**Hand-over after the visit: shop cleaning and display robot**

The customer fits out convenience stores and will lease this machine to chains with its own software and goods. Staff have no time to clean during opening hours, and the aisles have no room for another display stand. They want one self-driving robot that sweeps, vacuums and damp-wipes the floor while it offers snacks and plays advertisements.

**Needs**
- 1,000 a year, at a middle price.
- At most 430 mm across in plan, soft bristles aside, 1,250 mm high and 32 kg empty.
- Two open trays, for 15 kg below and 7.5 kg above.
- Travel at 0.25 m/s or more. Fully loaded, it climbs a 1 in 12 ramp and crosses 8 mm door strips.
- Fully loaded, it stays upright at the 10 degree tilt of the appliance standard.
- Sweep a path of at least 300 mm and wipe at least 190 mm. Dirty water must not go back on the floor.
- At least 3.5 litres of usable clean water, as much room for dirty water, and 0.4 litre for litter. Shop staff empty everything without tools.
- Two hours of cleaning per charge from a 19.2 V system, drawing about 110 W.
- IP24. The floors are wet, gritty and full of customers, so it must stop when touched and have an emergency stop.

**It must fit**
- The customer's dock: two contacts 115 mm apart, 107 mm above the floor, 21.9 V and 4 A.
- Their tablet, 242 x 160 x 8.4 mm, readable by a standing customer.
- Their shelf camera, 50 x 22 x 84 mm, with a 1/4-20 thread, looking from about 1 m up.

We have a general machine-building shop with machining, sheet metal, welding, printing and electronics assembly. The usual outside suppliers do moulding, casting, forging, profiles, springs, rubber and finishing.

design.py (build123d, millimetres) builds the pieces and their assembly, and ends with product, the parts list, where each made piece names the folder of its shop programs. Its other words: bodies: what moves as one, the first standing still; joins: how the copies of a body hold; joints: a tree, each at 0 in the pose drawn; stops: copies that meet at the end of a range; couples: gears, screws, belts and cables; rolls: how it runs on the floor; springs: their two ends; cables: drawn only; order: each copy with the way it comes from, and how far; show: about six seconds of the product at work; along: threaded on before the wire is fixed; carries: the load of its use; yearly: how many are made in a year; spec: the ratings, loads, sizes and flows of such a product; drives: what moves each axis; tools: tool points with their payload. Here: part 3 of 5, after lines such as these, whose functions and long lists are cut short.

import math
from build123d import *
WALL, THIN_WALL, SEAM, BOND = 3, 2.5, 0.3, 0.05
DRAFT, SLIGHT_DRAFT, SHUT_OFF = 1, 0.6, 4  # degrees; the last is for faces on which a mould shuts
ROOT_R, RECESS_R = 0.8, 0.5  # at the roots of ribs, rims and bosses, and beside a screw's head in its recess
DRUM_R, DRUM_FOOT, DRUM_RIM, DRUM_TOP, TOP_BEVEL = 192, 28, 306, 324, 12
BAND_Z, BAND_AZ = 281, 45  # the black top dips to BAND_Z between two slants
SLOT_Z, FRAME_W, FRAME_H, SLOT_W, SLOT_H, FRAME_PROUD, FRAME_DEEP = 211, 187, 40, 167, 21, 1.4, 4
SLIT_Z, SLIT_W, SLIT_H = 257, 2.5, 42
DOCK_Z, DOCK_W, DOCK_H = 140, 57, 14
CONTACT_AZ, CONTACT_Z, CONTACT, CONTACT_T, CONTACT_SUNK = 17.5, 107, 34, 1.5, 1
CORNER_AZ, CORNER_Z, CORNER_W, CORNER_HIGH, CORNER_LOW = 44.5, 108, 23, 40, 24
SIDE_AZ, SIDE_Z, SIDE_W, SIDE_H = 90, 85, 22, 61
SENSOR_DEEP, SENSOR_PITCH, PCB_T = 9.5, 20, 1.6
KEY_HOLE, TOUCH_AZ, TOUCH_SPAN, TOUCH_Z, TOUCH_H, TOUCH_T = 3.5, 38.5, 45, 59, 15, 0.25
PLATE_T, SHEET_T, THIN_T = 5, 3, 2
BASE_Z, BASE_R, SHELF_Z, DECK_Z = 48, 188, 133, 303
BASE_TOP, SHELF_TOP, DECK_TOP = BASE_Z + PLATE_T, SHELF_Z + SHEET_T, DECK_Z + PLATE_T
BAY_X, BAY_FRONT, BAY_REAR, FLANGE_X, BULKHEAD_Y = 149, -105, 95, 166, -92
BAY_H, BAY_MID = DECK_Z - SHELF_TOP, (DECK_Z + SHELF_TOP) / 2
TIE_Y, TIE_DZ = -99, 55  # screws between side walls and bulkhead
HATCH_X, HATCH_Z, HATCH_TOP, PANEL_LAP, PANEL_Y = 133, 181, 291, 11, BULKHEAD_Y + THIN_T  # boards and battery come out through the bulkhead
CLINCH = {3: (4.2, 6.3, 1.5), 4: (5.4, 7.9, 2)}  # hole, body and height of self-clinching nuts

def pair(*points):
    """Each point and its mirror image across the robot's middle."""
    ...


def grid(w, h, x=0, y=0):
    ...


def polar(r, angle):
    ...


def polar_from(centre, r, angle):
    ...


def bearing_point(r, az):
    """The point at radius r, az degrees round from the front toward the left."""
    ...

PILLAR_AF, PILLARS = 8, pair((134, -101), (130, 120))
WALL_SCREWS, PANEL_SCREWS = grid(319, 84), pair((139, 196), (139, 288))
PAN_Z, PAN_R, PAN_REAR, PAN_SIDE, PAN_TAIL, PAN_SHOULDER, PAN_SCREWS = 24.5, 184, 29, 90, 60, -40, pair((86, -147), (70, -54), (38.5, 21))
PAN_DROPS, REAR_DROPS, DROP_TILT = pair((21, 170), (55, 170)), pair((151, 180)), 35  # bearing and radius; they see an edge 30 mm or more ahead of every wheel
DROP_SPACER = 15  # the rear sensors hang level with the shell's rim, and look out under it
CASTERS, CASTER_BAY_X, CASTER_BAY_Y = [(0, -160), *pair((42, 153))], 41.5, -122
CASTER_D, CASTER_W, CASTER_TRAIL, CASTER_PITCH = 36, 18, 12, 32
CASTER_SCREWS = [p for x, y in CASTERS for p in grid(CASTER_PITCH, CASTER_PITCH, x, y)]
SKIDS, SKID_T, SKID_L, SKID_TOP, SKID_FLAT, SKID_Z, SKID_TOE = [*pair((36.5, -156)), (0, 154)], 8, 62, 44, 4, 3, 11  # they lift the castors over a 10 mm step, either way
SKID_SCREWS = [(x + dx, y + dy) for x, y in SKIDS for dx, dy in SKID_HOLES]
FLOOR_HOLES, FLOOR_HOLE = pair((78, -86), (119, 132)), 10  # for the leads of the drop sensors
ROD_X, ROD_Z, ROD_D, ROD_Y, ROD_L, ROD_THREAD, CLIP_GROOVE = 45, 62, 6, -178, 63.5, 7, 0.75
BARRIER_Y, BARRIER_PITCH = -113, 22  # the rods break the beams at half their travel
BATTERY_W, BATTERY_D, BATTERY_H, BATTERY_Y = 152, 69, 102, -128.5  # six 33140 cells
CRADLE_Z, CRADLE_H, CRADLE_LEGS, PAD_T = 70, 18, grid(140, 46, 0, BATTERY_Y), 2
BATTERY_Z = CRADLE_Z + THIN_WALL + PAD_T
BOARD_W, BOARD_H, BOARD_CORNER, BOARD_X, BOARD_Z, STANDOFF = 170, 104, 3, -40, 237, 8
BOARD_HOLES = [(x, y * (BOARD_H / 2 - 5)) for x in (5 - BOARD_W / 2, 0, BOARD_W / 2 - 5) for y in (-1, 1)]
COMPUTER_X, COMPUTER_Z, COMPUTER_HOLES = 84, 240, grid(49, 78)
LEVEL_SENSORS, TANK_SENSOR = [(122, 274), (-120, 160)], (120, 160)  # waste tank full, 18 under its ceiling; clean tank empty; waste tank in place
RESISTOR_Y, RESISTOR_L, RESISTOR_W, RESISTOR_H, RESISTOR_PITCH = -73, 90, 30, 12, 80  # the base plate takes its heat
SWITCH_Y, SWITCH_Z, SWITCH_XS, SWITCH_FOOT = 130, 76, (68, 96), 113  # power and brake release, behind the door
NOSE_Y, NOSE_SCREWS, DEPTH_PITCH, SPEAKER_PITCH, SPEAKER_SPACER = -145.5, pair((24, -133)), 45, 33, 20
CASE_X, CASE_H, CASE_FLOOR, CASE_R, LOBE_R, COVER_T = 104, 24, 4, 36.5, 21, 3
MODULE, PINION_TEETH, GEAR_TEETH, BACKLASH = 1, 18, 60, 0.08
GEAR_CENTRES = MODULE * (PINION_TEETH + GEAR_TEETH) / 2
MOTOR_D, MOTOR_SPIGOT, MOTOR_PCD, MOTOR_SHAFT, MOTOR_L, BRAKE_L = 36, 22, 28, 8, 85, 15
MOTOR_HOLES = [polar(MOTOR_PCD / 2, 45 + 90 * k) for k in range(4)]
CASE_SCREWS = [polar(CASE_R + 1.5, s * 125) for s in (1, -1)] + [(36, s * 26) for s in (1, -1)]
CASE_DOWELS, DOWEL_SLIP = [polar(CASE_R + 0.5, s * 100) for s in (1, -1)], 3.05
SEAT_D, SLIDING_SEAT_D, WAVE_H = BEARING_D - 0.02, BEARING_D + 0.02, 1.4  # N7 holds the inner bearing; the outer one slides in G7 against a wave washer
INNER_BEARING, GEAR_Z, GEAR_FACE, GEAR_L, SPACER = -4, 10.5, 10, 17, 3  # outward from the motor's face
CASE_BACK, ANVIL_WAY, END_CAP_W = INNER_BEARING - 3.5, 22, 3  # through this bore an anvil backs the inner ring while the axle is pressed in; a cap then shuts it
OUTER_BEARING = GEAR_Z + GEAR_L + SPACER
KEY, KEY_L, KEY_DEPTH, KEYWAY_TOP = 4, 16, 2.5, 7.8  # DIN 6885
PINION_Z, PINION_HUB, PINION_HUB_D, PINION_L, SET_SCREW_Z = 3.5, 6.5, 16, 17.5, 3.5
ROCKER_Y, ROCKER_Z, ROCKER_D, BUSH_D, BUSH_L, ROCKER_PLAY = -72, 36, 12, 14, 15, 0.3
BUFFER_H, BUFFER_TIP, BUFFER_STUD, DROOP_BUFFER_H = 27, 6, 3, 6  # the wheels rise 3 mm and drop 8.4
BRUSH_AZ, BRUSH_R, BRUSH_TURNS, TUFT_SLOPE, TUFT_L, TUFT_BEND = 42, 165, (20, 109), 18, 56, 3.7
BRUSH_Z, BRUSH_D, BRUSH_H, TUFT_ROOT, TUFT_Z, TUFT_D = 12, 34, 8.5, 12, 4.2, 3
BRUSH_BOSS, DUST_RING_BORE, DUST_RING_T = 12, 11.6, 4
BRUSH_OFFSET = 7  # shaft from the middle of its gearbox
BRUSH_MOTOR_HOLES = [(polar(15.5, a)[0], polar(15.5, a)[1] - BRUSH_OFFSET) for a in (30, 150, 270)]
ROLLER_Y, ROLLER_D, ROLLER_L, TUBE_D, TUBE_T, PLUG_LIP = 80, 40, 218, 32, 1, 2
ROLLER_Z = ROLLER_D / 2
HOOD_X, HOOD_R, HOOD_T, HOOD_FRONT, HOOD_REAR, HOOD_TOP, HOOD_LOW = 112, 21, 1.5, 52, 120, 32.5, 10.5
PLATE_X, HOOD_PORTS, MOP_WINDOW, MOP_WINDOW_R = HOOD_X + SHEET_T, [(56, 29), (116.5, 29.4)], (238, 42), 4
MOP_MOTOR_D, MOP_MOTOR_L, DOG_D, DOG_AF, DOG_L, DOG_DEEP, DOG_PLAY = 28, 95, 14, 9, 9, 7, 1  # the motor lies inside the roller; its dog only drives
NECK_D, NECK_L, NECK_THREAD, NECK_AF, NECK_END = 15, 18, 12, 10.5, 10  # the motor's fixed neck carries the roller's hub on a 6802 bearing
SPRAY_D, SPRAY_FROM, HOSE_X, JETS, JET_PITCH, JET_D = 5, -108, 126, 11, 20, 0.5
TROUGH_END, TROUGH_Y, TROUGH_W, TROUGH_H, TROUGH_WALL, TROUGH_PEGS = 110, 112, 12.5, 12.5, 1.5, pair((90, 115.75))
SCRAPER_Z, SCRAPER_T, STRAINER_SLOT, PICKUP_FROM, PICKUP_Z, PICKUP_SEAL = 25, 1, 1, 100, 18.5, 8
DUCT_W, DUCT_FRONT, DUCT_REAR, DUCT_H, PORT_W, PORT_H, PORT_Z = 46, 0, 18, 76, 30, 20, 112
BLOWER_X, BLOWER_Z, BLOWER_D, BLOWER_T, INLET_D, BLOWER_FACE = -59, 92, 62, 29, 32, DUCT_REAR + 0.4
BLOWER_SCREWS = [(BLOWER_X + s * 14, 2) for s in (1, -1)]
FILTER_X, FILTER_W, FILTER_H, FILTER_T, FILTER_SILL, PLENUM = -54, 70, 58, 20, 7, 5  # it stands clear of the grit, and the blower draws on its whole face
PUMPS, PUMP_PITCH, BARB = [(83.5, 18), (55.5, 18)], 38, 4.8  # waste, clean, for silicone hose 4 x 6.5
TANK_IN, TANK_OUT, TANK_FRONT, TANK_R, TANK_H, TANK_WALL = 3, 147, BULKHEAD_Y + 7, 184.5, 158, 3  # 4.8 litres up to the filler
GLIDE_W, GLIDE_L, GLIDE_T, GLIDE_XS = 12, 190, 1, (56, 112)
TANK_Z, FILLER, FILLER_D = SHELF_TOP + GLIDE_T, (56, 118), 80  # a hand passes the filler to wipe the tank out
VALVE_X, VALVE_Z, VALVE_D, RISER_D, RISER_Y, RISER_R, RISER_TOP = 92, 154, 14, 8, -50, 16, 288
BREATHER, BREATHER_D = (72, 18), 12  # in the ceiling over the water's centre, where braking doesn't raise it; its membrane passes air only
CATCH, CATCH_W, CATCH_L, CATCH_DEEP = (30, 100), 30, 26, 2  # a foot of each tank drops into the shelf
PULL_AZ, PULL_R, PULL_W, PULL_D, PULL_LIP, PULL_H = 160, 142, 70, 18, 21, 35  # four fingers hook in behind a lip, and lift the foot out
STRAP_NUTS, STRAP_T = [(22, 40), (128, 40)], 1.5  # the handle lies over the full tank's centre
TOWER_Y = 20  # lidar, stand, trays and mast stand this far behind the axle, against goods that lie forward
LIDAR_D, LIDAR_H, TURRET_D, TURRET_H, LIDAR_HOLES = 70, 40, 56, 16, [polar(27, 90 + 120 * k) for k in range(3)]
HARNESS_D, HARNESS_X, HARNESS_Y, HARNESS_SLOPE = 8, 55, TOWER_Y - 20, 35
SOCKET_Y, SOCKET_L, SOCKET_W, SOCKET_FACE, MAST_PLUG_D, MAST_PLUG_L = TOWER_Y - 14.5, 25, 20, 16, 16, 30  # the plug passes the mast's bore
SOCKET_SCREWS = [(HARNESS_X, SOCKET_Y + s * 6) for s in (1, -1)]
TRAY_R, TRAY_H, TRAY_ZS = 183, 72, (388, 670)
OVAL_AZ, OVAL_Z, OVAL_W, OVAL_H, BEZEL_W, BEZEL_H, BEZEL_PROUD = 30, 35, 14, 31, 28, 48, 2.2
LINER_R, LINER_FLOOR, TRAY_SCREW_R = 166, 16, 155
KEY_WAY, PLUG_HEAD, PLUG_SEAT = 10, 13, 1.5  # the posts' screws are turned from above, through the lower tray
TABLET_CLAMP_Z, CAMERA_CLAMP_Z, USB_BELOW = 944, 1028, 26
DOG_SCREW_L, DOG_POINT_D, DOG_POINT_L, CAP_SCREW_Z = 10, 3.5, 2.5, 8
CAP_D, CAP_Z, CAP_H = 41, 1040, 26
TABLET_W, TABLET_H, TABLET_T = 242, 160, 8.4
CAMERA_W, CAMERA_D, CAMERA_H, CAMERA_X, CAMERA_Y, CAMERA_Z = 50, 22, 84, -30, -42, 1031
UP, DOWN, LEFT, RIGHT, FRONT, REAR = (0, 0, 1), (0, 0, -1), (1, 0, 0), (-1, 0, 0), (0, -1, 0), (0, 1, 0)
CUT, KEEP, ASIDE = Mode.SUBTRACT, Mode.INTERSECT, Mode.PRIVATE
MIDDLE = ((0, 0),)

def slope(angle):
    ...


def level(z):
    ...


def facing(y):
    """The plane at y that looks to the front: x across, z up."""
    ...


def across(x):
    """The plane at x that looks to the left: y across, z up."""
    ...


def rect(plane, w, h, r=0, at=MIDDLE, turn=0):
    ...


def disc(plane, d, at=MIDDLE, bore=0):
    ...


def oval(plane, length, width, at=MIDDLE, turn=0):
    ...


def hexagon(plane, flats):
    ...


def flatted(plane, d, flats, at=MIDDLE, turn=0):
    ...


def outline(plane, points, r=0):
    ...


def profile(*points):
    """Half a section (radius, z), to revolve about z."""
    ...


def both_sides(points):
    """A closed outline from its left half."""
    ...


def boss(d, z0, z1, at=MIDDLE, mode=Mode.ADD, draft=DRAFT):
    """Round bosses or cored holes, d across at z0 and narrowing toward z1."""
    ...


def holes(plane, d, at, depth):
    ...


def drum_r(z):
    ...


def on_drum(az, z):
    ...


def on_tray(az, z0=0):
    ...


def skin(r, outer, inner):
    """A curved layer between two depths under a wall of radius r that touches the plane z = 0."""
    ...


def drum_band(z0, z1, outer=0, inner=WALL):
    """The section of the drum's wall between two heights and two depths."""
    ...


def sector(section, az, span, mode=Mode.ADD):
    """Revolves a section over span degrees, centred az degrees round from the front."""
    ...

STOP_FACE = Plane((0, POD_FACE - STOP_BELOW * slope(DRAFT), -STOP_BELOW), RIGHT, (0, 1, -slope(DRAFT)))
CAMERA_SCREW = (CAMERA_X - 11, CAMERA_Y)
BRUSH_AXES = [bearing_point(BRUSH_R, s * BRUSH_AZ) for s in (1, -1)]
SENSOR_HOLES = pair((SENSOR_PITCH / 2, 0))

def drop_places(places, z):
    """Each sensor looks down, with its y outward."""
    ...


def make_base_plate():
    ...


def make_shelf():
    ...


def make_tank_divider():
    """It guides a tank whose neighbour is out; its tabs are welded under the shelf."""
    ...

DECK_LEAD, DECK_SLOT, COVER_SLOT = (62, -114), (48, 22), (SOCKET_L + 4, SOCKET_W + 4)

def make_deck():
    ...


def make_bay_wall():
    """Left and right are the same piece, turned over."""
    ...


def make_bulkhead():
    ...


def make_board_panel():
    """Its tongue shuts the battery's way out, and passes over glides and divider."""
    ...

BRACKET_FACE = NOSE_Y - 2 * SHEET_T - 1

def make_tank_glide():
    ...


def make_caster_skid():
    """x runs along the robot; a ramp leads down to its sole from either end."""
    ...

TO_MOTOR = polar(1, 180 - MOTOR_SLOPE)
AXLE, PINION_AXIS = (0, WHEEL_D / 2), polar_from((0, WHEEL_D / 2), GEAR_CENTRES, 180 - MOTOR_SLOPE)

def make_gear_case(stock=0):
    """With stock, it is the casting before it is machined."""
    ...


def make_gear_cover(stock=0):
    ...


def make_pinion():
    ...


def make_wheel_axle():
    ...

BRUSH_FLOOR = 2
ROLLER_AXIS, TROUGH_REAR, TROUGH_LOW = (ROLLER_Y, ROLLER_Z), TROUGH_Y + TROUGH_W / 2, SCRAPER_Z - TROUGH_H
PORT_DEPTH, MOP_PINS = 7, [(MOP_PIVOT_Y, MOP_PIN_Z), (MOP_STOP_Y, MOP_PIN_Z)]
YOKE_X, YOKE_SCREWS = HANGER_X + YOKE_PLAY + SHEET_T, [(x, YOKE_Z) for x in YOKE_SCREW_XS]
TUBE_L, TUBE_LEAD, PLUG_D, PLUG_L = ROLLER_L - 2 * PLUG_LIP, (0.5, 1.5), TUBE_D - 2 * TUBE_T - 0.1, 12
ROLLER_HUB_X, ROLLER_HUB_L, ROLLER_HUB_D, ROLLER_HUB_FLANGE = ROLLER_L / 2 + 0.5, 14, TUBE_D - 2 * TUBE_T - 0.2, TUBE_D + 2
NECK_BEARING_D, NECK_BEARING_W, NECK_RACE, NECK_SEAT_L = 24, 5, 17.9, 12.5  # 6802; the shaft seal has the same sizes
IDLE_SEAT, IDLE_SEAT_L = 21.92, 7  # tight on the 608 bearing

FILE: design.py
def make_idle_plug(bored=True):
    with BuildPart() as plug:
        extrude(disc(level(0), TUBE_D + 2), amount=-PLUG_LIP)
        boss(PLUG_D, -PLUG_LIP, -PLUG_L, draft=SLIGHT_DRAFT)
        boss(IDLE_SEAT - 0.4, 0, -IDLE_SEAT_L, mode=CUT)
        if bored:
            holes(level(0), IDLE_SEAT, MIDDLE, -IDLE_SEAT_L)
        boss(18, -IDLE_SEAT_L, 2.5 - PLUG_L, mode=CUT, draft=2)
    return plug.part


def trough_body(inset):
    """It runs on past the open end, which the idle cap closes."""
    start = -PLATE_X - 10
    with BuildPart() as body:
        extrude(rect(level(SCRAPER_Z), TROUGH_END - start - 2 * inset, TROUGH_W - 2 * inset, 3 - inset, [((TROUGH_END + start) / 2, TROUGH_Y)]), amount=inset - TROUGH_H, taper=DRAFT)
        fillet(body.edges().group_by(Axis.Z)[0], TROUGH_WALL + ROOT_R - inset)
    return body.part


TROUGH_MOUTH = Plane((-PLATE_X, TROUGH_Y, SCRAPER_Z), REAR, (-1, 0, -slope(SHUT_OFF)))


def make_trough(drilled=True):
    with BuildPart() as trough:
        add(trough_body(0))
        add(trough_body(TROUGH_WALL), mode=CUT)
        split(bisect_by=TROUGH_MOUTH, keep=Keep.BOTTOM)
        boss(3.2, TROUGH_LOW + TROUGH_WALL, SCRAPER_Z + SCRAPER_T, TROUGH_PEGS, draft=SLIGHT_DRAFT)
        if drilled:
            holes(across(TROUGH_END), PICKUP_SEAL, [(TROUGH_Y, PICKUP_Z)], -2 * TROUGH_WALL)
    return trough.part


SCRAPER_EDGE = ROLLER_Y + math.sqrt((ROLLER_D / 2) ** 2 - (SCRAPER_Z - ROLLER_Z) ** 2) - 0.5  # it presses into the nap


def make_scraper():
    """Its front edge strips the roller; its slots strain the water that runs into the trough. It lifts off its two pegs."""
    with BuildPart() as blade:
        extrude(rect(level(0), ROLLER_L, TROUGH_REAR - SCRAPER_EDGE, 1.5, [(0, (SCRAPER_EDGE + TROUGH_REAR) / 2)]), amount=SCRAPER_T)
        extrude(rect(level(0), 23, STRAINER_SLOT, at=[(26 * k + 13, TROUGH_Y + dy) for k in range(-4, 4) for dy in (-3.5, -0.5)]), amount=SCRAPER_T, mode=CUT)
        extrude(oval(level(0), 5, 3.1, at=TROUGH_PEGS), amount=SCRAPER_T, mode=CUT)  # slots take up the moulded trough's shrinkage
    return blade.part


def make_spray_bar():
    with BuildPart() as bar:
        extrude(disc(level(SPRAY_FROM), SPRAY_D, bore=SPRAY_D - 1), amount=HOSE_X - SPRAY_FROM)
        holes(across(0), JET_D, [(0, (k - JETS // 2) * JET_PITCH) for k in range(JETS)], SPRAY_D)
    return bar.part


def make_pickup_tube():
    with BuildPart() as tube:
        extrude(disc(level(PICKUP_FROM), SPRAY_D, bore=SPRAY_D - 1), amount=HOSE_X - PICKUP_FROM)
    return tube.part


def finger_room(inset, depth, height):
    with BuildPart() as room:
        extrude(rect(level(-1), PULL_W + 2 * inset, depth + 2 * inset, 6 + inset, [bearing_point(PULL_R + depth / 2, PULL_AZ)], PULL_AZ), amount=height + inset + 1, taper=2)
        fillet(room.edges().group_by(Axis.Z)[-1], 3 + inset)
    return room.part


def tank_body(inset):
    half, corner = TANK_H / 2 - inset, 10 - inset
    with BuildSketch(level(TANK_H / 2)) as plan:
        Circle(TANK_R - inset)
        with Locations((TANK_IN + inset, TANK_FRONT + inset)):
            Rectangle(TANK_OUT - TANK_IN - 2 * inset, 300, align=Align.MIN, mode=KEEP)
        fillet(plan.vertices(), corner)
    with BuildPart() as body:
        extrude(plan.sketch, amount=half, taper=SLIGHT_DRAFT)
        mirror(about=level(TANK_H / 2))
        fillet(body.edges().group_by(Axis.Z)[0], 6 - inset)
        fillet(body.edges().group_by(Axis.Z)[-1], 6 - inset)
        plain, mouth = body.part, finger_room(inset, 60, PULL_LIP)
        add(mouth, mode=CUT)
        fillet(new_edges(plain, mouth, combined=body.part), 4 - inset)
        add(finger_room(inset, PULL_D, PULL_H), mode=CUT)
        extrude(rect(level(inset + 1), CATCH_W + inset / 3, CATCH_L + inset / 3, 6, [CATCH]), amount=-1 - GLIDE_T - CATCH_DEEP, taper=8 + 12 * inset)  # inside, the powder evens the step out
        fillet(body.faces().filter_by(Axis.Z).sort_by(Axis.Z)[1].inner_wires()[0].edges(), 0.5 + 0.6 * inset)
        fillet(body.edges().group_by(Axis.Z)[0], 1.6 - inset / 3)
    return body.part


def make_waste_tank():
    with BuildPart() as tank:
        add(tank_body(0))
        add(tank_body(TANK_WALL), mode=CUT)
        holes(level(TANK_H), FILLER_D, [FILLER], -2 * TANK_WALL)
        holes(level(TANK_H), 6, STRAP_NUTS, -2 * TANK_WALL)
        holes(level(TANK_H), BREATHER_D, [BREATHER], -2 * TANK_WALL)
        holes(facing(TANK_FRONT), VALVE_D, [(VALVE_X, VALVE_Z - TANK_Z)], -2 * TANK_WALL)
    return tank.part


def make_clean_tank():
    with BuildPart() as tank:
        add(mirror(make_waste_tank(), Plane.YZ, mode=ASIDE))
    return tank.part


RISER_START = TANK_FRONT + 4


def make_riser():
    """The waste enters above the full level, so none runs back and no sludge reaches the valve."""
    with BuildPart() as riser:
        with BuildLine(across(VALVE_X)):
            FilletPolyline((RISER_START, VALVE_Z), (RISER_Y, VALVE_Z), (RISER_Y, RISER_TOP), radius=RISER_R)
        sweep(disc(facing(RISER_START), RISER_D, [(VALVE_X, VALVE_Z)], RISER_D - 2))
    return riser.part


def make_main_board():
    with BuildPart() as board:
        extrude(rect(level(0), BOARD_W, BOARD_H, BOARD_CORNER), amount=PCB_T)
        holes(level(0), 3.2, BOARD_HOLES, PCB_T)
    return board.part


# ---------------------------------------------------------------- springs and standard parts
def make_spring(wire, outer, fitted_length, **coils):
    with BuildPart() as spring:
        extrude(disc(level(0), outer, bore=outer - 2 * wire), amount=fitted_length)
    return spring.part


def make_ring(bore, outer, width):
    """A washer, shim, spacer, seal or bearing ring."""
    with BuildPart() as ring:
        extrude(disc(level(0), outer, bore=bore), amount=width)
    return ring.part


def shank(d, length, top=0):
    return [(0, -length), (0.39 * d, -length), (d / 2, 0.12 * d - length), (d / 2, top)]


def socket(flats, top, depth):
    extrude(hexagon(level(top), flats), amount=-depth, mode=CUT)


KEY_FLATS = {2.5: 1.5, 3: 2, 4: 2.5, 5: 3, 6: 4}

def make_button_screw(d, length):  # ISO 7380
    r, h = 0.95 * d, 0.55 * d
    with BuildPart() as screw:
        with BuildSketch(Plane.XZ):
            with BuildLine():
                Polyline((0.39 * d, h), (0, h), *shank(d, length), (r, 0), (r, 0.15 * h))
                ThreePointArc((r, 0.15 * h), (0.73 * d, 0.65 * h), (0.39 * d, h))
            make_face()
        revolve(axis=Axis.Z)
        socket(KEY_FLATS[round(d * 2) / 2 if d < 6 else 6], h, 0.6 * h)
    return screw.part


def make_cap_screw(d, length):  # ISO 4762
    r = (1.5 * d + 1) / 2
    with BuildPart() as screw:
        revolve(profile(*shank(d, length), (r, 0), (r, 0.9 * d), (0.9 * r, d), (0, d)), Axis.Z)
        socket(max(d - 1, 2.5), d, 0.55 * d)
    return screw.part


def make_sunk_screw(d, length):  # ISO 10642
    with BuildPart() as screw:
        revolve(profile(*shank(d, length, -0.62 * d), (1.12 * d, 0), (0, 0)), Axis.Z)
        socket(KEY_FLATS[d], 0, 0.4 * d)
    return screw.part


def make_set_screw(d, length):  # ISO 4026
    with BuildPart() as screw:
        revolve(profile(*shank(d, length), (0, 0)), Axis.Z)
        socket(d / 2, 0, 0.39 * d)
    return screw.part


def make_dog_screw():  # ISO 4028 M5
    shoulder = DOG_POINT_L - DOG_SCREW_L
    with BuildPart() as screw:
        revolve(profile((0, -DOG_SCREW_L), (DOG_POINT_D / 2, -DOG_SCREW_L), (DOG_POINT_D / 2, shoulder), (2.1, shoulder), (2.5, shoulder + 0.4), (2.5, 0), (0, 0)), Axis.Z)
        socket(2.5, 0, 3)
    return screw.part


def make_clinch_nut(d):
    hole, body, height = CLINCH[d]
    with BuildPart() as nut:
        revolve(profile((d / 2, -0.9), (hole / 2, -0.9), (hole / 2, 0), (body / 2, 0), (body / 2, height), (d / 2, height)), Axis.Z)
    return nut.part


def make_tapping_screw(d, length):
    r, h = 0.95 * d, 0.83 * d
    with BuildPart() as screw:
        revolve(profile((0, -length), (0.09 * d, -length), (d / 2, 0.8 * d - length), (d / 2, 0), (r, 0), (r, 0.58 * h), (0.67 * r, h), (0, h)), Axis.Z)
        for turn in (0, 90):
            extrude(rect(level(h), d, 0.2 * d, turn=turn), amount=-h / 2, mode=CUT)
    return screw.part


def make_nut(d, flats, height):
    with BuildPart() as nut:
        extrude(hexagon(level(0), flats), amount=height)
        holes(level(0), d, MIDDLE, height)
    return nut.part


def make_dowel(d, length):  # ISO 2338
    with BuildPart() as pin:
        extrude(disc(level(0), d), amount=length)
        chamfer(pin.edges().filter_by(GeomType.CIRCLE), d / 10)
    return pin.part


def make_e_clip(groove, outer):  # DIN 6799
    with BuildPart() as clip:
        extrude(disc(level(0), outer, bore=groove), amount=0.7)
        extrude(rect(level(0), outer, 0.85 * groove, at=[(outer / 2, 0)]), amount=0.7, mode=CUT)
    return clip.part


def make_outer_ring(inner, outer, width):
    with BuildPart() as ring:
        extrude(disc(level(0), outer), amount=width)
        chamfer(ring.edges().filter_by(GeomType.CIRCLE), 0.3)
        holes(level(0), inner + 0.1, MIDDLE, width)
    return ring.part


def make_magnet():
    with BuildPart() as magnet:
        extrude(disc(level(0), 8), amount=3)
        chamfer(magnet.edges().filter_by(GeomType.CIRCLE), 0.15)
    return magnet.part


def make_key():
    with BuildPart() as key:
        extrude(oval(level(0), KEY_L, KEY), amount=KEY)
    return key.part


def make_arm_bush():
    bore, r = ROCKER_D / 2 + 0.02, BUSH_D / 2
    with BuildPart() as bush:
        revolve(profile((bore, 1 - BUSH_L), (r - 0.3, 1 - BUSH_L), (r, 1.8 - BUSH_L), (r, 0), (10, 0), (10, 1), (bore, 1)), Axis.Z)
    return bush.part


def make_wave_washer():
    t, turns = 0.3, range(0, 360, 10)
    edges = [Edge.make_spline([(*polar(d / 2, a), (WAVE_H - t) / 2 * (1 + math.cos(math.radians(3 * a)))) for a in turns], periodic=True) for d in (23, 27.6)]
    with BuildPart() as washer:
        extrude(Face.make_surface_from_curves(*edges), amount=t, dir=UP)
    return washer.part


def make_buffer():
    """Its foot centres the spring; its cone lets the spring lean."""
    with BuildPart() as buffer:
        revolve(profile((0, -BUFFER_STUD), (2, -BUFFER_STUD), (2, 0), (7.5, 0), (7.5, 4), (BUFFER_TIP / 2, BUFFER_H), (0, BUFFER_H)), Axis.Z)
    return buffer.part


def make_droop_buffer():
    with BuildPart() as foot:
        revolve(profile((0, 0), (0, -DROOP_BUFFER_H), (6.3, -DROOP_BUFFER_H), (7.5, 0)), Axis.Z)
    return foot.part


def make_o_ring(bore, cord):
    with BuildPart() as ring:
        Torus((bore + cord) / 2, cord / 2)
    return ring.part


def make_shaft_seal(d, outer, width):
    """Its back lies on z = 0; its lip faces the water, and presses on the shaft."""
    r, case = d / 2, outer / 2
    with BuildPart() as seal:
        revolve(profile((r + 1, 0), (case - 0.3, 0), (case, 0.5), (case, width - 0.5), (case - 0.3, width), (case - 1.2, width), (case - 1.2, 1.4), (r + 1.5, 1.4),
                        (r + 2, width - 0.3), (r + 1, width - 0.3), (r - 0.15, 0.72 * width), (r + 1, 1.4)), Axis.Z)
    return seal.part


def make_end_cap():
    """A shallow cup with its floor on z = 0; its rubber skin is tight in the bore."""
    r = ANVIL_WAY / 2 + 0.1
    with BuildPart() as cap:
        revolve(profile((0, 0), (r, 0), (r, END_CAP_W - 0.8), (r - 0.6, END_CAP_W), (r - 1.4, END_CAP_W), (r - 1.4, 1), (0, 1)), Axis.Z)
    return cap.part


NUT_FLANGE = 0.5


def make_rivet_nut():  # it is drawn before it is set
    with BuildPart() as nut:
        revolve(profile((0, -12), (3, -12), (3, 0), (3.5, 0), (3.5, NUT_FLANGE), (2, NUT_FLANGE), (2, -10), (0, -10)), Axis.Z)
    return nut.part


PILLAR_L, PILLAR_THREAD = SHELF_Z - BASE_TOP, 12


def make_pillar():
    with BuildPart() as pillar:
        extrude(hexagon(level(0), PILLAR_AF), amount=PILLAR_L)
        holes(level(0), 5, MIDDLE, PILLAR_THREAD)
        holes(level(PILLAR_L), 5, MIDDLE, -PILLAR_THREAD)
        chamfer([edge for z in (0, -1) for edge in pillar.edges().filter_by(GeomType.CIRCLE).group_by(Axis.Z)[z]], 0.4)
    return pillar.part


def make_weld_stud():
    with BuildPart() as stud:
        revolve(profile((0, 0), (2.75, 0), (2.75, 1), (2, 1), (2, 10), (0, 10)), Axis.Z)
    return stud.part


def make_ring_terminal():
    with BuildPart() as terminal:
        extrude(disc(level(0), 8.5), amount=0.8)
        extrude(rect(level(0), 4, 10, at=[(0, -5)]), amount=0.8)
        extrude(disc(facing(-7.8), 4.8, [(0, 2.4)], 2.4), amount=10.5)
        holes(level(0), 4.3, MIDDLE, 0.8)
    return terminal.part


# ---------------------------------------------------------------- bought drives
MOTOR_THREAD, SHAFT_L, SHAFT_FLAT = 7, 20, 3


def make_planetary_motor():
    length, r = MOTOR_L + BRAKE_L, MOTOR_D / 2
    with BuildPart() as motor:
        revolve(profile((0, -length), (r - 2, -length), (r, 2 - length), (r, -41), (r - 0.6, -41), (r - 0.6, -40), (r, -40), (r, 0), (MOTOR_SPIGOT / 2, 0),
                        (MOTOR_SPIGOT / 2, 2.5), (0, 2.5)), Axis.Z)
        holes(level(2.5), MOTOR_SHAFT + 0.05, MIDDLE, -12.5)
        holes(level(0), 3, MOTOR_HOLES, -MOTOR_THREAD)
    return motor.part


def make_planetary_shaft():
    with BuildPart() as shaft:
        revolve(profile((0, -10), (MOTOR_SHAFT / 2, -10), (MOTOR_SHAFT / 2, SHAFT_L - 0.4), (MOTOR_SHAFT / 2 - 0.4, SHAFT_L), (0, SHAFT_L)), Axis.Z)
        extrude(rect(level(5), 2, MOTOR_SHAFT, at=[(SHAFT_FLAT + 1, 0)]), amount=SHAFT_L, mode=CUT)
    return shaft.part


BRUSH_SHAFT_L, BRUSH_MOTOR_L = PAN_Z + THIN_WALL - BRUSH_Z - BRUSH_FLOOR, 53


def make_brush_motor():
    middle = [(0, -BRUSH_OFFSET)]
    with BuildPart() as motor:
        extrude(disc(level(0), 37, middle), amount=-22)
        extrude(disc(level(-22), 34.5, middle), amount=22 - BRUSH_MOTOR_L)
        extrude(disc(level(-BRUSH_MOTOR_L), 10, middle), amount=-2.5)
        extrude(rect(level(-BRUSH_MOTOR_L), 0.5, 3, at=pair((12, -BRUSH_OFFSET))), amount=-6)  # terminals
        extrude(disc(level(0), BRUSH_BOSS), amount=6)
        holes(level(6), 6.05, MIDDLE, -12)
        holes(level(0), 3, BRUSH_MOTOR_HOLES, -3.5)
    return motor.part


def make_brush_shaft():
    with BuildPart() as shaft:
        extrude(disc(level(-6), 6), amount=BRUSH_SHAFT_L + 6)
        extrude(rect(level(6.3), 6, 1, at=[(0, 3)]), amount=BRUSH_SHAFT_L, mode=CUT)
        holes(level(BRUSH_SHAFT_L), 3, MIDDLE, -8)
    return shaft.part


def make_tuft():
    """It is straight when free; the floor bends its tip up."""
    root = TUFT_D - 0.06
    with BuildPart() as tuft:
        extrude(disc(level(0), root), amount=9)
        loft([disc(level(9), root), disc(level(TUFT_L), 5, [(0, TUFT_BEND)])])
    return tuft.part


MOP_MOTOR_END, NECK_SHOULDER = NECK_L + MOP_MOTOR_L, HOOD_X - ROLLER_HUB_X + NECK_SEAT_L


def make_roller_motor():
    """Its lead leaves through its hollow neck."""
    r, neck, collar = MOP_MOTOR_D / 2, NECK_D / 2, NECK_RACE / 2 - 0.2
    with BuildPart() as motor:
        revolve(profile((0, 0), (neck - 0.3, 0), (neck, 1), (neck, NECK_SHOULDER), (collar, NECK_SHOULDER), (collar, NECK_L), (r, NECK_L), (r, MOP_MOTOR_END - 2), (r - 2, MOP_MOTOR_END),
                        (0, MOP_MOTOR_END)), Axis.Z)
        extrude(flatted(level(0), NECK_THREAD, NECK_AF), amount=-NECK_END)
        holes(level(MOP_MOTOR_END), MOTOR_SHAFT + 0.05, MIDDLE, -10)
    return motor.part


def make_roller_motor_shaft():
    end = MOP_MOTOR_END + DOG_L
    with BuildPart() as shaft:
        extrude(flatted(level(end), DOG_D, DOG_AF), amount=1 - DOG_L)
        chamfer(shaft.edges().group_by(Axis.Z)[-1], 1.5)
        extrude(disc(level(MOP_MOTOR_END - 10), MOTOR_SHAFT), amount=11)
    return shaft.part


CASTER_PLATE = 3  # the castor's origin is on the floor, under its swivel


def make_caster_plate():
    under = BASE_Z - CASTER_PLATE
    with BuildPart() as plate:
        extrude(rect(level(under), 42, 42, 4), amount=CASTER_PLATE)
        revolve(profile((0, under), (4, under), (4, under - 5), (6, under - 5), (6, under - 7), (0, under - 7)), Axis.Z)  # king pin
        holes(level(under), 4.5, grid(CASTER_PITCH, CASTER_PITCH), CASTER_PLATE)
    return plate.part


def make_caster_fork():
    top, axle, leg = BASE_Z - CASTER_PLATE, (CASTER_TRAIL, CASTER_D / 2), CASTER_W / 2 + 0.5
    cheek = [(-9, top - 4), (12, top - 4), (CASTER_TRAIL + 7, axle[1] - 6), (CASTER_TRAIL - 6, axle[1] - 6)]
    with BuildPart() as fork:
        revolve(profile((4.05, top), (12, top), (15, top - 1.5), (15, top - 4.95), (4.05, top - 4.95)), Axis.Z)
        for s in (1, -1):
            extrude(outline(across(s * leg), cheek, 1), amount=s * 2)
        extrude(disc(across(0), 6, [axle]), amount=leg + 2, both=True)
    return fork.part


def make_caster_wheel():
    r, half = CASTER_D / 2, CASTER_W / 2
    with BuildPart() as wheel:
        with BuildSketch(Plane.XZ) as section:
            Polygon(*[(x, s * z) for s, turn in ((-1, 1), (1, -1)) for x, z in [(3.03, half), (6, half), (7, half - 2), (12, half - 2), (13, half), (r, half)][::turn]], align=None)
            fillet(section.vertices().group_by(Axis.X)[-1], 3)
        revolve(axis=Axis.Z)
    return wheel.part


BLOWER_FOOT = BASE_TOP + PAD_T


def make_blower():
    axis, face = [(BLOWER_X, BLOWER_Z)], facing(BLOWER_FACE)
    with BuildPart() as blower:
        extrude(disc(face, BLOWER_D, axis), amount=BLOWER_T)
        extrude(rect(level(BLOWER_FOOT), 40, 20, 2, [(BLOWER_X, BLOWER_SCREWS[0][1])]), amount=14)
        extrude(disc(face, INLET_D - 2, axis, 10), amount=14, mode=CUT)
        extrude(disc(facing(DUCT_REAR - 8), BLOWER_D - 6, axis, 12), amount=6, mode=CUT)  # the impeller's room
        extrude(rect(level(BLOWER_Z + 20), 30, 6, at=[(BLOWER_X, DUCT_REAR - 11)]), amount=12, mode=CUT)  # outlet
        holes(level(BLOWER_FOOT), 4, BLOWER_SCREWS, 8)
    return blower.part


def make_filter():
    """Its mesh looks to y, into the bin; on the other side its frame carries the seal."""
    pleated = FILTER_T - PLENUM - 1
    with BuildPart() as cassette:
        extrude(rect(level(0), FILTER_W, FILTER_T - PLENUM, at=[(0, PLENUM / 2)]), amount=FILTER_H)
        extrude(rect(level(3), 2, pleated - 1, at=[(4 * k + 2, PLENUM + (pleated - 1 - FILTER_T) / 2) for k in range(-8, 8)]), amount=FILTER_H - 6, mode=CUT)
    return cassette.part


def make_filter_seal():
    """The cassette's foam rim, at its free thickness."""
    face, middle = facing(-FILTER_T / 2), [(0, FILTER_H / 2)]
    with BuildPart() as seal:
        extrude(rect(face, FILTER_W, FILTER_H, at=middle), amount=-PLENUM)
        extrude(rect(face, FILTER_W - 6, FILTER_H - 6, at=middle), amount=-PLENUM, mode=CUT)
    return seal.part


PUMP_H, PUMP_FOOT, BARB_X, BARB_Y, BARB_H = 64, 4, 7, 21, 58


def make_pump():
    with BuildPart() as pump:
        extrude(oval(level(0), PUMP_PITCH + 10, 16, turn=90), amount=PUMP_FOOT)
        revolve(profile((0, 0), (12.2, 0), (12.2, 45), (13.5, 45), (13.5, PUMP_H - 1), (12.5, PUMP_H), (0, PUMP_H)), Axis.Z)
        extrude(disc(facing(0), BARB, [(BARB_X, BARB_H)]), amount=BARB_Y, both=True)
        for s in (1, -1):
            holes(facing(s * BARB_Y), BARB - 1.8, [(BARB_X, BARB_H)], s * 8)
        holes(level(0), 4.5, [(0, s * PUMP_PITCH / 2) for s in (1, -1)], PUMP_FOOT)
    return pump.part


def make_roller_sleeve():  # its 4.5 mm nap is drawn 4 high all round, as the floor presses it
    with BuildPart() as sleeve:
        extrude(disc(level(0), ROLLER_D, bore=TUBE_D + BOND), amount=TUBE_L / 2, both=True)
    return sleeve.part


def make_spray_plug():
    with BuildPart() as plug:
        extrude(disc(level(0), SPRAY_D), amount=1.5)
        extrude(disc(level(0), SPRAY_D - 0.8), amount=-5)
    return plug.part


def make_tank_valve():
    """It shuts when the tank is drawn out; z points out of the tank."""
    r = VALVE_D / 2
    with BuildPart() as valve:
        revolve(profile((4, -3.9), (3.9, -4), (3.9, -14), (r - 1, -14), (r + 1, -5), (r + 1, -3.8), (r + 0.45, -3.8), (r + 0.45, -0.55), (r + 3, -0.55), (r + 3, 2), (5.5, 2), (5.5, 12), (5, 13), (4, 13)), Axis.Z)
    return valve.part


COUPLING_L, COUPLING_THREAD = 20, 11


def make_tank_coupling():
    """A cone in its flange leads the tank's valve in."""
    r = BARB / 2
    with BuildPart() as coupling:
        revolve(profile((9, -3), (11, -3), (11, 0), (8, 0), (8, COUPLING_THREAD), (r, COUPLING_THREAD + 1), (r, COUPLING_L), (r - 0.9, COUPLING_L), (r - 0.9, 8.5), (5.55, 8.5), (5.55, 0.5)), Axis.Z)
    return coupling.part


def make_filler_plug():
    r = FILLER_D / 2
    with BuildPart() as plug:
        revolve(profile((0, -7), (r - 1, -7), (r + 0.9, -4), (r + 0.45, -TANK_WALL), (r + 0.45, 0), (r + 4, 0), (r + 4, 2), (r - 3, 2), (r - 3, -5), (0, -5)), Axis.Z)
        extrude(rect(level(-5), 50, 4, 1), amount=7)  # a bar to pull it by
    return plug.part


def make_breather():
    r = BREATHER_D / 2
    with BuildPart() as breather:
        revolve(profile((0, 2.5), (r + 2, 2.5), (r + 2.5, 2), (r + 2.5, 0), (r, 0), (r, -TANK_WALL), (r + 0.4, -TANK_WALL), (r - 0.5, -TANK_WALL - 2), (r - 1.5, -TANK_WALL - 2),
                        (r - 1.5, 1), (0, 1)), Axis.Z)
    return breather.part


def make_tank_handle():  # its ends slide in their caps as it is lifted
    (x0, y), (x1, _) = STRAP_NUTS
    with BuildPart() as handle:
        extrude(oval(level(0), x1 - x0 + 20, 20), amount=STRAP_T)
        holes(level(0), 4.5, pair(((x1 - x0) / 2, 0)), STRAP_T)
    return handle.part


def make_blanking_plug():
    r, panel = KEY_WAY / 2, WALL - PLUG_SEAT
    with BuildPart() as plug:
        revolve(profile((0, 0), (PLUG_HEAD / 2, 0), (PLUG_HEAD / 2, -PLUG_SEAT), (r + 0.15, -PLUG_SEAT), (r + 0.15, -WALL), (r + 0.6, -WALL), (r - 0.5, -WALL - 2),
                        (r - 1.5, -WALL - 2), (r - 1.5, -panel), (0, -panel)), Axis.Z)
    return plug.part


# ---------------------------------------------------------------- bought electrics
def make_battery():
    with BuildPart() as pack:
        extrude(rect(level(0), BATTERY_W, BATTERY_D, 6), amount=BATTERY_H)
        fillet(pack.edges().group_by(Axis.Z)[-1], 2)
        extrude(rect(level(BATTERY_H), 16, 8, 1, [(40, -16)]), amount=6)  # keyed socket
    return pack.part


def make_battery_strap():
    half, top = BATTERY_W / 2, BATTERY_Z + BATTERY_H
    with BuildPart() as strap:
        with BuildSketch(facing(BATTERY_Y)):
            loop = Polygon(*both_sides([(half + 3, CRADLE_Z), (half + 3.5, CRADLE_Z + CRADLE_H), (half, top)]), align=None, mode=ASIDE)
            offset(loop, 1.5)
            add(loop, mode=CUT)
        extrude(amount=10, both=True)
    return strap.part


def make_brake_resistor():
    with BuildPart() as resistor:
        extrude(rect(level(0), RESISTOR_L, RESISTOR_W, 2), amount=THIN_T)
        extrude(rect(level(0), RESISTOR_PITCH - 12, RESISTOR_W), amount=RESISTOR_H)
        holes(level(0), 4.5, pair((RESISTOR_PITCH / 2, 0)), THIN_T)
    return resistor.part


SENSOR_PLUG = 4


def make_range_sensor():
    """Its lens looks along z; the plug is behind the board."""
    with BuildPart() as sensor:
        extrude(rect(level(0), 28, 12, 1.5), amount=-PCB_T)
        extrude(rect(level(0), 10, 8, 1), amount=4.5)
        extrude(rect(level(-PCB_T), 10, 5), amount=-SENSOR_PLUG)
        holes(level(4.5), 3, pair((2.3, 0)), -0.8)
        holes(level(0), 2.6, SENSOR_HOLES, -PCB_T)
    return sensor.part


def make_drop_sensor():
    """Its lens leans toward y; its lead leaves on the other side."""
    with BuildPart() as sensor:
        extrude(rect(level(0), 28, 12, 1.5), amount=-PCB_T)
        extrude(outline(across(0), [(4, 0), (4, 1.4), (-4, 1.4 + 8 * slope(DROP_TILT)), (-4, 0)]), amount=5, both=True)
        holes(level(0), 2.6, SENSOR_HOLES, -PCB_T)
    return sensor.part


def make_slit_membrane():
    with BuildPart() as patch:
        extrude(rect(level(0), SLIT_W + 9, SLIT_H + 5, 2), amount=-8)
        add(skin(drum_r(SLIT_Z), WALL + 0.02, WALL + 0.3), mode=KEEP)
    return patch.part


RIM_SENSOR_L = 12


def make_rim_sensor():
    with BuildPart() as sensor:
        extrude(oval(level(0), OVAL_H, OVAL_W, turn=90), amount=-RIM_SENSOR_L)
        chamfer(sensor.edges().group_by(Axis.Z)[-1], 0.4)
    return sensor.part


LIGHT_Y = 9


def make_status_light():
    with BuildPart() as strip:
        extrude(rect(level(0), 16, 8, at=[(0, LIGHT_Y)]), amount=-10)
        add(skin(drum_r(BAND_Z), WALL + 1.2 + BOND, WALL + 2.8), mode=KEEP)
    return strip.part


def make_light_barrier():
    with BuildPart() as barrier:
        extrude(rect(level(0), BARRIER_PITCH + 6, 6.5, 2), amount=THIN_WALL)
        extrude(rect(level(0), 4, 6, at=pair((5.5, 0))), amount=13)
        holes(level(0), 3.2, pair((BARRIER_PITCH / 2, 0)), THIN_WALL)
    return barrier.part


def make_touch_strip():
    """The bumper's flanks bend, and press on it; its terminals lie over the rod's opening in the shell."""
    with BuildPart() as strip:
        sector(drum_band(TOUCH_Z, TOUCH_Z + TOUCH_H, -TOUCH_T, -0.02), 0, TOUCH_SPAN)
    return strip.part


LEVEL_SENSOR_L = 24


def make_level_sensor():
    with BuildPart() as sensor:
        revolve(profile((0, -1.5), (9, -1.5), (9, 0), (7, 0), (7, LEVEL_SENSOR_L - 4), (3, LEVEL_SENSOR_L), (0, LEVEL_SENSOR_L)), Axis.Z)
    return sensor.part


def make_lidar_base():
    """Four bars carry its cap; they stand in line with the posts, so that both share one blind angle."""
    with BuildPart() as base:
        extrude(disc(level(0), LIDAR_D), amount=LIDAR_H)
        chamfer(base.edges().group_by(Axis.Z)[-1], 1)
        extrude(disc(level(LIDAR_H), 5, [polar(TURRET_D / 2 + 3, 45 + 90 * k) for k in range(4)]), amount=TURRET_H)
        extrude(disc(level(LIDAR_H + TURRET_H), LIDAR_D - 2), amount=3)
        chamfer(base.edges().group_by(Axis.Z)[-1], 1)
        holes(level(0), 3, LIDAR_HOLES, 7)
    return base.part


def make_lidar_window():
    with BuildPart() as window:
        extrude(disc(level(LIDAR_H), TURRET_D, bore=TURRET_D - 2), amount=TURRET_H)
    return window.part


DEPTH_W, DEPTH_H, DEPTH_T = 90, 25, 22


def make_depth_camera():
    with BuildPart() as camera:
        extrude(oval(level(0), DEPTH_W, DEPTH_H), amount=DEPTH_T)
        holes(level(DEPTH_T), 8, [(x, 0) for x in (-32, -18, 3, 32)], -1)
        holes(level(0), 3, pair((DEPTH_PITCH / 2, 0)), 5)
    return camera.part


SPEAKER_FLANGE, SPEAKER_DEEP = 2, 18


def make_speaker():
    with BuildPart() as speaker:
        extrude(rect(level(0), 40, 40, 4), amount=SPEAKER_FLANGE)
        revolve(profile((0, 0), (18, 0), (13, -8), (15, -8), (15, -SPEAKER_DEEP), (0, -SPEAKER_DEEP)), Axis.Z)
        revolve(profile((0, SPEAKER_FLANGE), (0, -2), (6, -4), (16, SPEAKER_FLANGE)), Axis.Z, mode=CUT)
        holes(level(0), 3.2, grid(SPEAKER_PITCH, SPEAKER_PITCH), SPEAKER_FLANGE)
    return speaker.part


USB_SOCKETS, SPEAKER_SOCKET, ANTENNA_SOCKET = [(11 * k - 16.5, 33) for k in range(4)], (-23, 10), (23, 22)


def make_computer():
    with BuildPart() as computer:
        extrude(rect(level(0), 56, 85, 3), amount=PCB_T)
        extrude(rect(level(PCB_T), 36, 40), amount=14)  # heat sink
        extrude(rect(level(PCB_T + 3), 2.6, 40, at=[(4.3 * k + 2.15, 0) for k in range(-4, 4)]), amount=11, mode=CUT)
        extrude(rect(level(PCB_T), 7, 14, at=USB_SOCKETS), amount=12)
        extrude(rect(level(PCB_T), 6, 4, at=[SPEAKER_SOCKET]), amount=6)
        extrude(disc(level(PCB_T), 3, [ANTENNA_SOCKET]), amount=2)
        extrude(rect(level(PCB_T), 16, 6, at=[(0, -35)]), amount=7)  # supply and serial line
        holes(level(0), 3.2, COMPUTER_HOLES, PCB_T)
    return computer.part


def make_antenna():
    with BuildPart() as antenna:
        extrude(rect(level(0), 45, 12, 1), amount=0.4)
    return antenna.part


def make_grommet(length, width, panel, wall=2.5):
    def section(z, more):
        return disc(level(z), width + more) if length == width else oval(level(z), length + more, width + more, turn=90)

    with BuildPart() as grommet:
        extrude(section(0, 0), amount=-panel)
        extrude(section(0, 4), amount=1)
        extrude(section(-panel, 2), amount=-1)
        extrude(section(1, -2 * wall), amount=-panel - 2, mode=CUT)
    return grommet.part


def make_seal(hole, inside):
    """A grommet in the top cover that is drawn 0.4 tight on each side of what passes it."""
    return make_grommet(*hole, THIN_WALL, (hole[1] - inside) / 2 + 0.4)


MAST_PLUG = Plane((HARNESS_X, *polar_from((HARNESS_Y, DRUM_TOP), SOCKET_FACE, HARNESS_SLOPE)), LEFT, (0, *polar(1, HARNESS_SLOPE)))
SHELL_PLUG, SHELL_PLUG_L = (-60, -104), 24


def make_mast_socket():
    with BuildPart() as body:
        extrude(oval(level(DECK_TOP), SOCKET_L, SOCKET_W, [(HARNESS_X, SOCKET_Y)], 90), amount=33)
        extrude(rect(MAST_PLUG, 60, 60), amount=30, mode=CUT)
        holes(MAST_PLUG, MAST_PLUG_D - 3, MIDDLE, -8)
        holes(level(DECK_TOP), 3, SOCKET_SCREWS, 7)
    return body.part


def make_mast_plug():
    r = MAST_PLUG_D / 2
    with BuildPart() as plug:
        revolve(profile((0, -8), (r - 2, -8), (r - 1.5, -7.5), (r - 1.5, 0), (r, 0), (r, 16), (HARNESS_D / 2 + 1, MAST_PLUG_L), (0, MAST_PLUG_L)), Axis.Z)
    return plug.part


def make_shell_plug():
    with BuildPart() as plug:
        extrude(rect(level(0), SHELL_PLUG_L, 30, 1), amount=10)
        extrude(rect(level(10), 12, 6), amount=2)  # latch
    return plug.part


BUTTON_DEEP, BUTTON_TRAVEL = 30, 2.5


def make_button_body():
    with BuildPart() as body:
        revolve(profile((0, -BUTTON_DEEP), (8, -BUTTON_DEEP), (8, -16), (9.5, -16), (9.5, 0), (11, 0), (11, 1.2), (10.2, 2), (7.3, 2), (7.3, -5.5), (0, -5.5)), Axis.Z)
        extrude(disc(level(-BUTTON_DEEP), 14), amount=-5)  # sealed plug
    return body.part


def make_button():
    with BuildPart() as button:
        extrude(disc(level(-3), 14.5), amount=5.3)
        chamfer(button.edges().group_by(Axis.Z)[-1], 0.3)
    return button.part


STOP_DEEP, STOP_RISE, STOP_TRAVEL = 28, 27, 4


def make_stop_body():
    with BuildPart() as body:
        revolve(profile((0, -STOP_DEEP), (7.5, -STOP_DEEP), (7.5, -10), (8, -10), (8, 0), (10, 0), (10, 5), (6.05, 5), (6.05, -STOP_TRAVEL), (0, -STOP_TRAVEL)), Axis.Z)
    return body.part


def make_stop_head():
    with BuildPart() as head:
        revolve(profile((0, 0), (6, 0), (6, 13), (15, 13), (15, STOP_RISE), (0, STOP_RISE)), Axis.Z)
        fillet(head.edges().group_by(Axis.Z)[-1], 6)
    return head.part


def make_tablet():
    with BuildPart() as tablet:
        extrude(rect(level(0), TABLET_W, TABLET_H, 8), amount=TABLET_T)
        fillet(tablet.edges().group_by(Axis.Z)[0], 2)
    return tablet.part


CAMERA_THREAD = (CAMERA_SCREW[0] - CAMERA_X, 0)


def make_shelf_camera():
    with BuildPart() as camera:
        extrude(rect(level(0), CAMERA_W, CAMERA_D, 4), amount=CAMERA_H)
        fillet(camera.edges().group_by(Axis.Z)[-1], 2)
        holes(facing(-CAMERA_D / 2), 6, [(4, CAMERA_H - 14)], -1.5)  # lens
        holes(level(0), 6.35, [CAMERA_THREAD], 7)  # 1/4-20 tripod thread
    return camera.part


# ---------------------------------------------------------------- goods
def make_bag(*sections):
    """A pillow bag through sections, each from one side seam to the other, and so thick."""
    faces = []
    for left, right, thickness in sections:
        along = Vector(right) - Vector(left)
        with BuildSketch(Plane(Vector(left) + along / 2, along, along.cross(Vector(UP).cross(along)))) as section:
            Ellipse(along.length / 2, thickness / 2)
        faces.append(section.sketch)
    with BuildPart() as bag:
        loft(faces)
    return bag.part


TRAY_FLOOR = LINER_FLOOR + WALL
POPCORN = [((-125, -78, 0), (-5, -92, 0), 48), ((-143, -72, 56), (6, -90, 56), 60), ((-181, -70, 160), (12, -90, 160), 70), ((-187, -70, 260), (8, -90, 277), 4)]
CRISPS = [((28, -80, 0), (140, -20, 0), 48), ((21, -82, 56), (160, -13, 56), 58), ((18, -82, 166), (197, -10, 152), 68), ((37, -75, 294), (198, -10, 249), 4)]
BISCUITS = [((20, -103, 0), (142, -22, 0), 48), ((13, -107, 56), (159, -13, 56), 58), ((6, -106, 135), (205, -10, 135), 68), ((-18, -98, 220), (191, -10, 227), 4)]
STICKS = [((-20, 0, 0), (20, 0, 0), 22), ((-22, 0, 80), (22, 0, 80), 26), ((-23, 0, 178), (23, 0, 178), 3)]
STICK_AZS = (-64, -45.5, -27, -8.5)


# ---------------------------------------------------------------- places
SIDES, OVER, TOWER = (1, -1), Rot(180, 0, 0), Pos(0, TOWER_Y)
PLUGS = {  # the main board's sockets
    "right wheel": (-63, -44), "right brush": (-44, -44), "blower": (-31, -44), "battery": (-14, -44), "charger": (9.5, -44), "roller": (19.5, -44),
    "clean pump": (29, -44), "waste pump": (38, -44), "left brush": (47, -44), "left wheel": (63, -44), "right brake": (-78, -18), "left brake": (78, -18),
    "clean level": (-70, 44), "right bumper": (-60, 44), "right floor": (-48, 44), "shell": (-23, 44), "trays": (17, 44), "left floor": (36, 44), "left bumper": (48, 44),
    "waste level": (58, 44), "tank": (68, 44), "mast": (77, 25), "computer": (77, 2), "switches": (6, 6), "thermistor": (-77, 12),
    "chopper": (-78, -7)}


def at_x(x, points):
    return [(x, y, z) for y, z in points]


def at_y(y, points):
    return [(x, y, z) for x, z in points]


def at_z(z, points):
    return [(x, y, z) for x, y in points]


def pointing(way, points):
    """Places at the points, each with its z along way."""
    return [Plane(point, z_dir=way).location for point in points]


def within(places, z=0, at=MIDDLE, turn=Rot()):
    """The same points in each of several places."""
    return [place * Pos(x, y, z) * turn for place in places for x, y in at]


def put(piece, places):
    return [place * piece for place in places]


def on_roller(x, way=LEFT):
    return Plane((x, ROLLER_Y, ROLLER_Z), REAR, way).location


HOME = [Location()]
ARMS = [Plane((s * CASE_X, *AXLE), (0, *TO_MOTOR), (s, 0, 0)).location for s in SIDES]
MOTOR_AXIS, PINIONS = [(GEAR_CENTRES, 0)], within(ARMS, 0, [(GEAR_CENTRES, 0)], Rot(0, 0, 180 / PINION_TEETH))
WHEEL_BEARINGS = [arm * Pos(0, 0, z) for arm in ARMS for z in (INNER_BEARING, OUTER_BEARING)]
PINS = [Plane((s * YOKE_X, y, z), UP, (-s, 0, 0)).location for s in SIDES for y, z in MOP_PINS]
BRUSHES = [Pos(x, y, BRUSH_Z) * Rot(0, 0, turn) for (x, y), turn in zip(BRUSH_AXES, BRUSH_TURNS)]
CASTER_PLACES = within(HOME, 0, CASTERS)
RODS = [Plane((x, ROD_Y, ROD_Z), DOWN, REAR).location for x in (ROD_X, -ROD_X)]
DOCK, SLOT = on_drum(0, DOCK_Z).location, on_drum(0, SLOT_Z).location
CORNERS = [on_drum(s * CORNER_AZ, CORNER_Z).location * Rot(0, 0, 90 - 90 * s) for s in SIDES]
FLANKS = [on_drum(s * SIDE_AZ, SIDE_Z).location for s in SIDES]
LENSES = [on_drum(s * BAND_AZ, BAND_Z).location for s in SIDES]
CONTACTS = [on_drum(s * CONTACT_AZ, CONTACT_Z).offset(-CONTACT_SUNK).location for s in SIDES]

CONTACT_NUT_Z = CONTACT_SUNK - WALL - 0.1
TERMINAL_Z = CONTACT_NUT_Z - 3.2  # between two nuts, so that no plastic lies in the joint
WALL_SENSORS = [DOCK * Pos(0, 0, -SENSOR_DEEP), *within(CORNERS + FLANKS, -SENSOR_DEEP, turn=Rot(0, 0, 90))]
PAN_SENSORS, PLATE_SENSORS = drop_places(PAN_DROPS, PAN_Z + THIN_WALL + 5), drop_places(REAR_DROPS, BASE_Z - DROP_SPACER - PCB_T)
BULKHEAD_BACK, PANEL_BACK, BOARD_FACE = (facing(y).location for y in (PANEL_Y, PANEL_Y + THIN_T, PANEL_Y - STANDOFF))
LEVEL_PLACES = within([PANEL_BACK], 0, LEVEL_SENSORS[:1]) + within([BULKHEAD_BACK], 0, [LEVEL_SENSORS[1], TANK_SENSOR])
TIES, SPEAKER_Y = [(TIE_Y, BAY_MID + s * TIE_DZ) for s in SIDES], BRACKET_FACE - SPEAKER_SPACER
SPEAKER_SCREWS = grid(SPEAKER_PITCH, SPEAKER_PITCH, 0, SLIT_Z)
VALVES, TANK_TOP = pair((VALVE_X, VALVE_Z)), TANK_Z + TANK_H
TRAYS = [TOWER * Pos(0, 0, z) for z in TRAY_ZS]
OVALS = [TOWER * on_tray(s * OVAL_AZ, z).location for z in TRAY_ZS for s in SIDES]
CLAMPS = [TOWER * Pos(0, 0, z) * Rot(turn, 0, 0) for z, turn in ((TABLET_CLAMP_Z, -90), (CAMERA_CLAMP_Z, 90))]
POD = TRAYS[1] * STOP_FACE.location
BUTTONS = [TOWER * Pos(0, 0, CAP_Z + CAP_H), *[Plane((x, SWITCH_Y, SWITCH_Z), UP, REAR).location for x in SWITCH_XS]]
GLIDES, GLIDE_Y = pair(*[(x, 0) for x in GLIDE_XS]), 25
ANTENNA = (0, -100, DRUM_TOP - THIN_WALL - BOND)

if __name__ == "__main__":
    assembly = Compound(children=[
        # frame
        Pos() * make_base_plate(),  # Base plate-1
        *put(make_pillar(), within(HOME, BASE_TOP, PILLARS)),  # Pillar
        *put(make_button_screw(5, 12), within(HOME, BASE_Z, PILLARS, OVER)),  # Pillar screw
        *put(make_sunk_screw(5, 12), within(HOME, SHELF_TOP, PILLARS)),  # Pillar head screw
        Pos() * make_shelf(),  # Shelf-1
        across(-SHEET_T / 2).location * make_tank_divider(),  # Tank divider-1
        *put(make_tank_glide(), within([Pos(0, GLIDE_Y)], SHELF_TOP, GLIDES)),  # Tank glide
        *put(make_bay_wall(), [Pos(0, 0, BAY_MID), Pos(0, 0, BAY_MID) * Rot(0, 180, 0)]),  # Bay wall
        Pos() * make_bulkhead(),  # Bulkhead-1
        *put(make_clinch_nut(4), within(HOME, SHELF_TOP + THIN_T, WALL_SCREWS) + within(HOME, DECK_Z - THIN_T, WALL_SCREWS, OVER)),  # Wall nut
        *put(make_clinch_nut(4), [p for s in SIDES for p in pointing((-s, 0, 0), at_x(s * (BAY_X - THIN_T), TIES))]),  # Bulkhead nut
        *put(make_button_screw(4, 8), within(HOME, SHELF_Z, WALL_SCREWS, OVER)),  # Shelf screw
        *put(make_button_screw(4, 6), [p for s in SIDES for p in pointing((s, 0, 0), at_x(s * (BAY_X + THIN_T), TIES))]),  # Bulkhead screw
        Pos() * make_board_panel(),  # Board panel-1
        *put(make_clinch_nut(3), pointing(FRONT, at_y(BULKHEAD_Y, PANEL_SCREWS))),  # Panel nut
        *put(make_sunk_screw(3, 6), pointing(REAR, at_y(PANEL_Y + THIN_T, PANEL_SCREWS))),  # Panel screw
        Pos() * make_deck(),  # Deck-1
        *put(make_button_screw(4, 10), within(HOME, DECK_TOP, WALL_SCREWS)),  # Deck screw
        Pos(*DECK_LEAD, DECK_TOP) * Rot(0, 0, 90) * make_grommet(*DECK_SLOT, PLATE_T),  # Deck grommet-1
        *put(make_grommet(FLOOR_HOLE, FLOOR_HOLE, PLATE_T, 1.5), within(HOME, BASE_TOP, FLOOR_HOLES)),  # Floor grommet
        Pos() * make_mast_socket(),  # Mast socket-1
        *put(make_sunk_screw(3, 10), within(HOME, DECK_Z, SOCKET_SCREWS, OVER)),  # Socket screw
        MAST_PLUG.location * make_mast_plug(),  # Mast plug-1
        Pos(*SHELL_PLUG, DECK_TOP) * make_shell_plug(),  # Shell plug-1
        # castors
        *put(make_caster_plate(), CASTER_PLACES),  # Caster plate
        *put(make_caster_fork(), CASTER_PLACES),  # Caster fork
        *put(make_caster_wheel(), within(CASTER_PLACES, CASTER_D / 2, [(0, CASTER_TRAIL)], Rot(0, 90, 0))),  # Caster wheel
        *put(make_ring(4.3, 9, 0.8), within(HOME, BASE_Z - CASTER_PLATE, CASTER_SCREWS, OVER)),  # Caster washer
        *put(make_button_screw(4, 8), within(HOME, BASE_Z - CASTER_PLATE - 0.8, CASTER_SCREWS, OVER)),  # Caster screw
        *put(make_caster_skid(), [across(x - SKID_T / 2).location * Pos(y, 0) for x, y in SKIDS]),  # Caster skid
        *put(make_sunk_screw(4, 16), within(HOME, BASE_TOP, SKID_SCREWS)),  # Skid screw
        # wheel modules
        *put(make_gear_case(), ARMS),  # Gear case
        *put(make_gear_cover(), ARMS),  # Gear cover
        *put(make_end_cap(), within(ARMS, CASE_BACK)),  # Case end cap
        *put(make_dowel(3, 10), within(ARMS, CASE_H - 7, CASE_DOWELS)),  # Case dowel
        *put(make_cap_screw(4, 10), within(ARMS, CASE_H + COVER_T, CASE_SCREWS[:2])),  # Case screw
        *put(make_cap_screw(4, 35), within(ARMS, CASE_H + COVER_T, CASE_SCREWS[2:])),  # Module screw
        *put(make_planetary_motor(), within(ARMS, 0, MOTOR_AXIS)),  # Wheel motor
        *put(make_planetary_shaft(), PINIONS),  # Wheel motor shaft
        *put(make_cap_screw(3, 8), within(within(ARMS, 0, MOTOR_AXIS), CASE_FLOOR, MOTOR_HOLES)),  # Wheel motor screw
        *put(make_pinion(), within(PINIONS, PINION_Z)),  # Pinion
        *put(make_set_screw(4, 5), within(PINIONS, PINION_Z + SET_SCREW_Z, [(SHAFT_FLAT + 5, 0)], Rot(0, 90, 0))),  # Pinion set screw
        *put(make_wheel_axle(), ARMS),  # Wheel axle
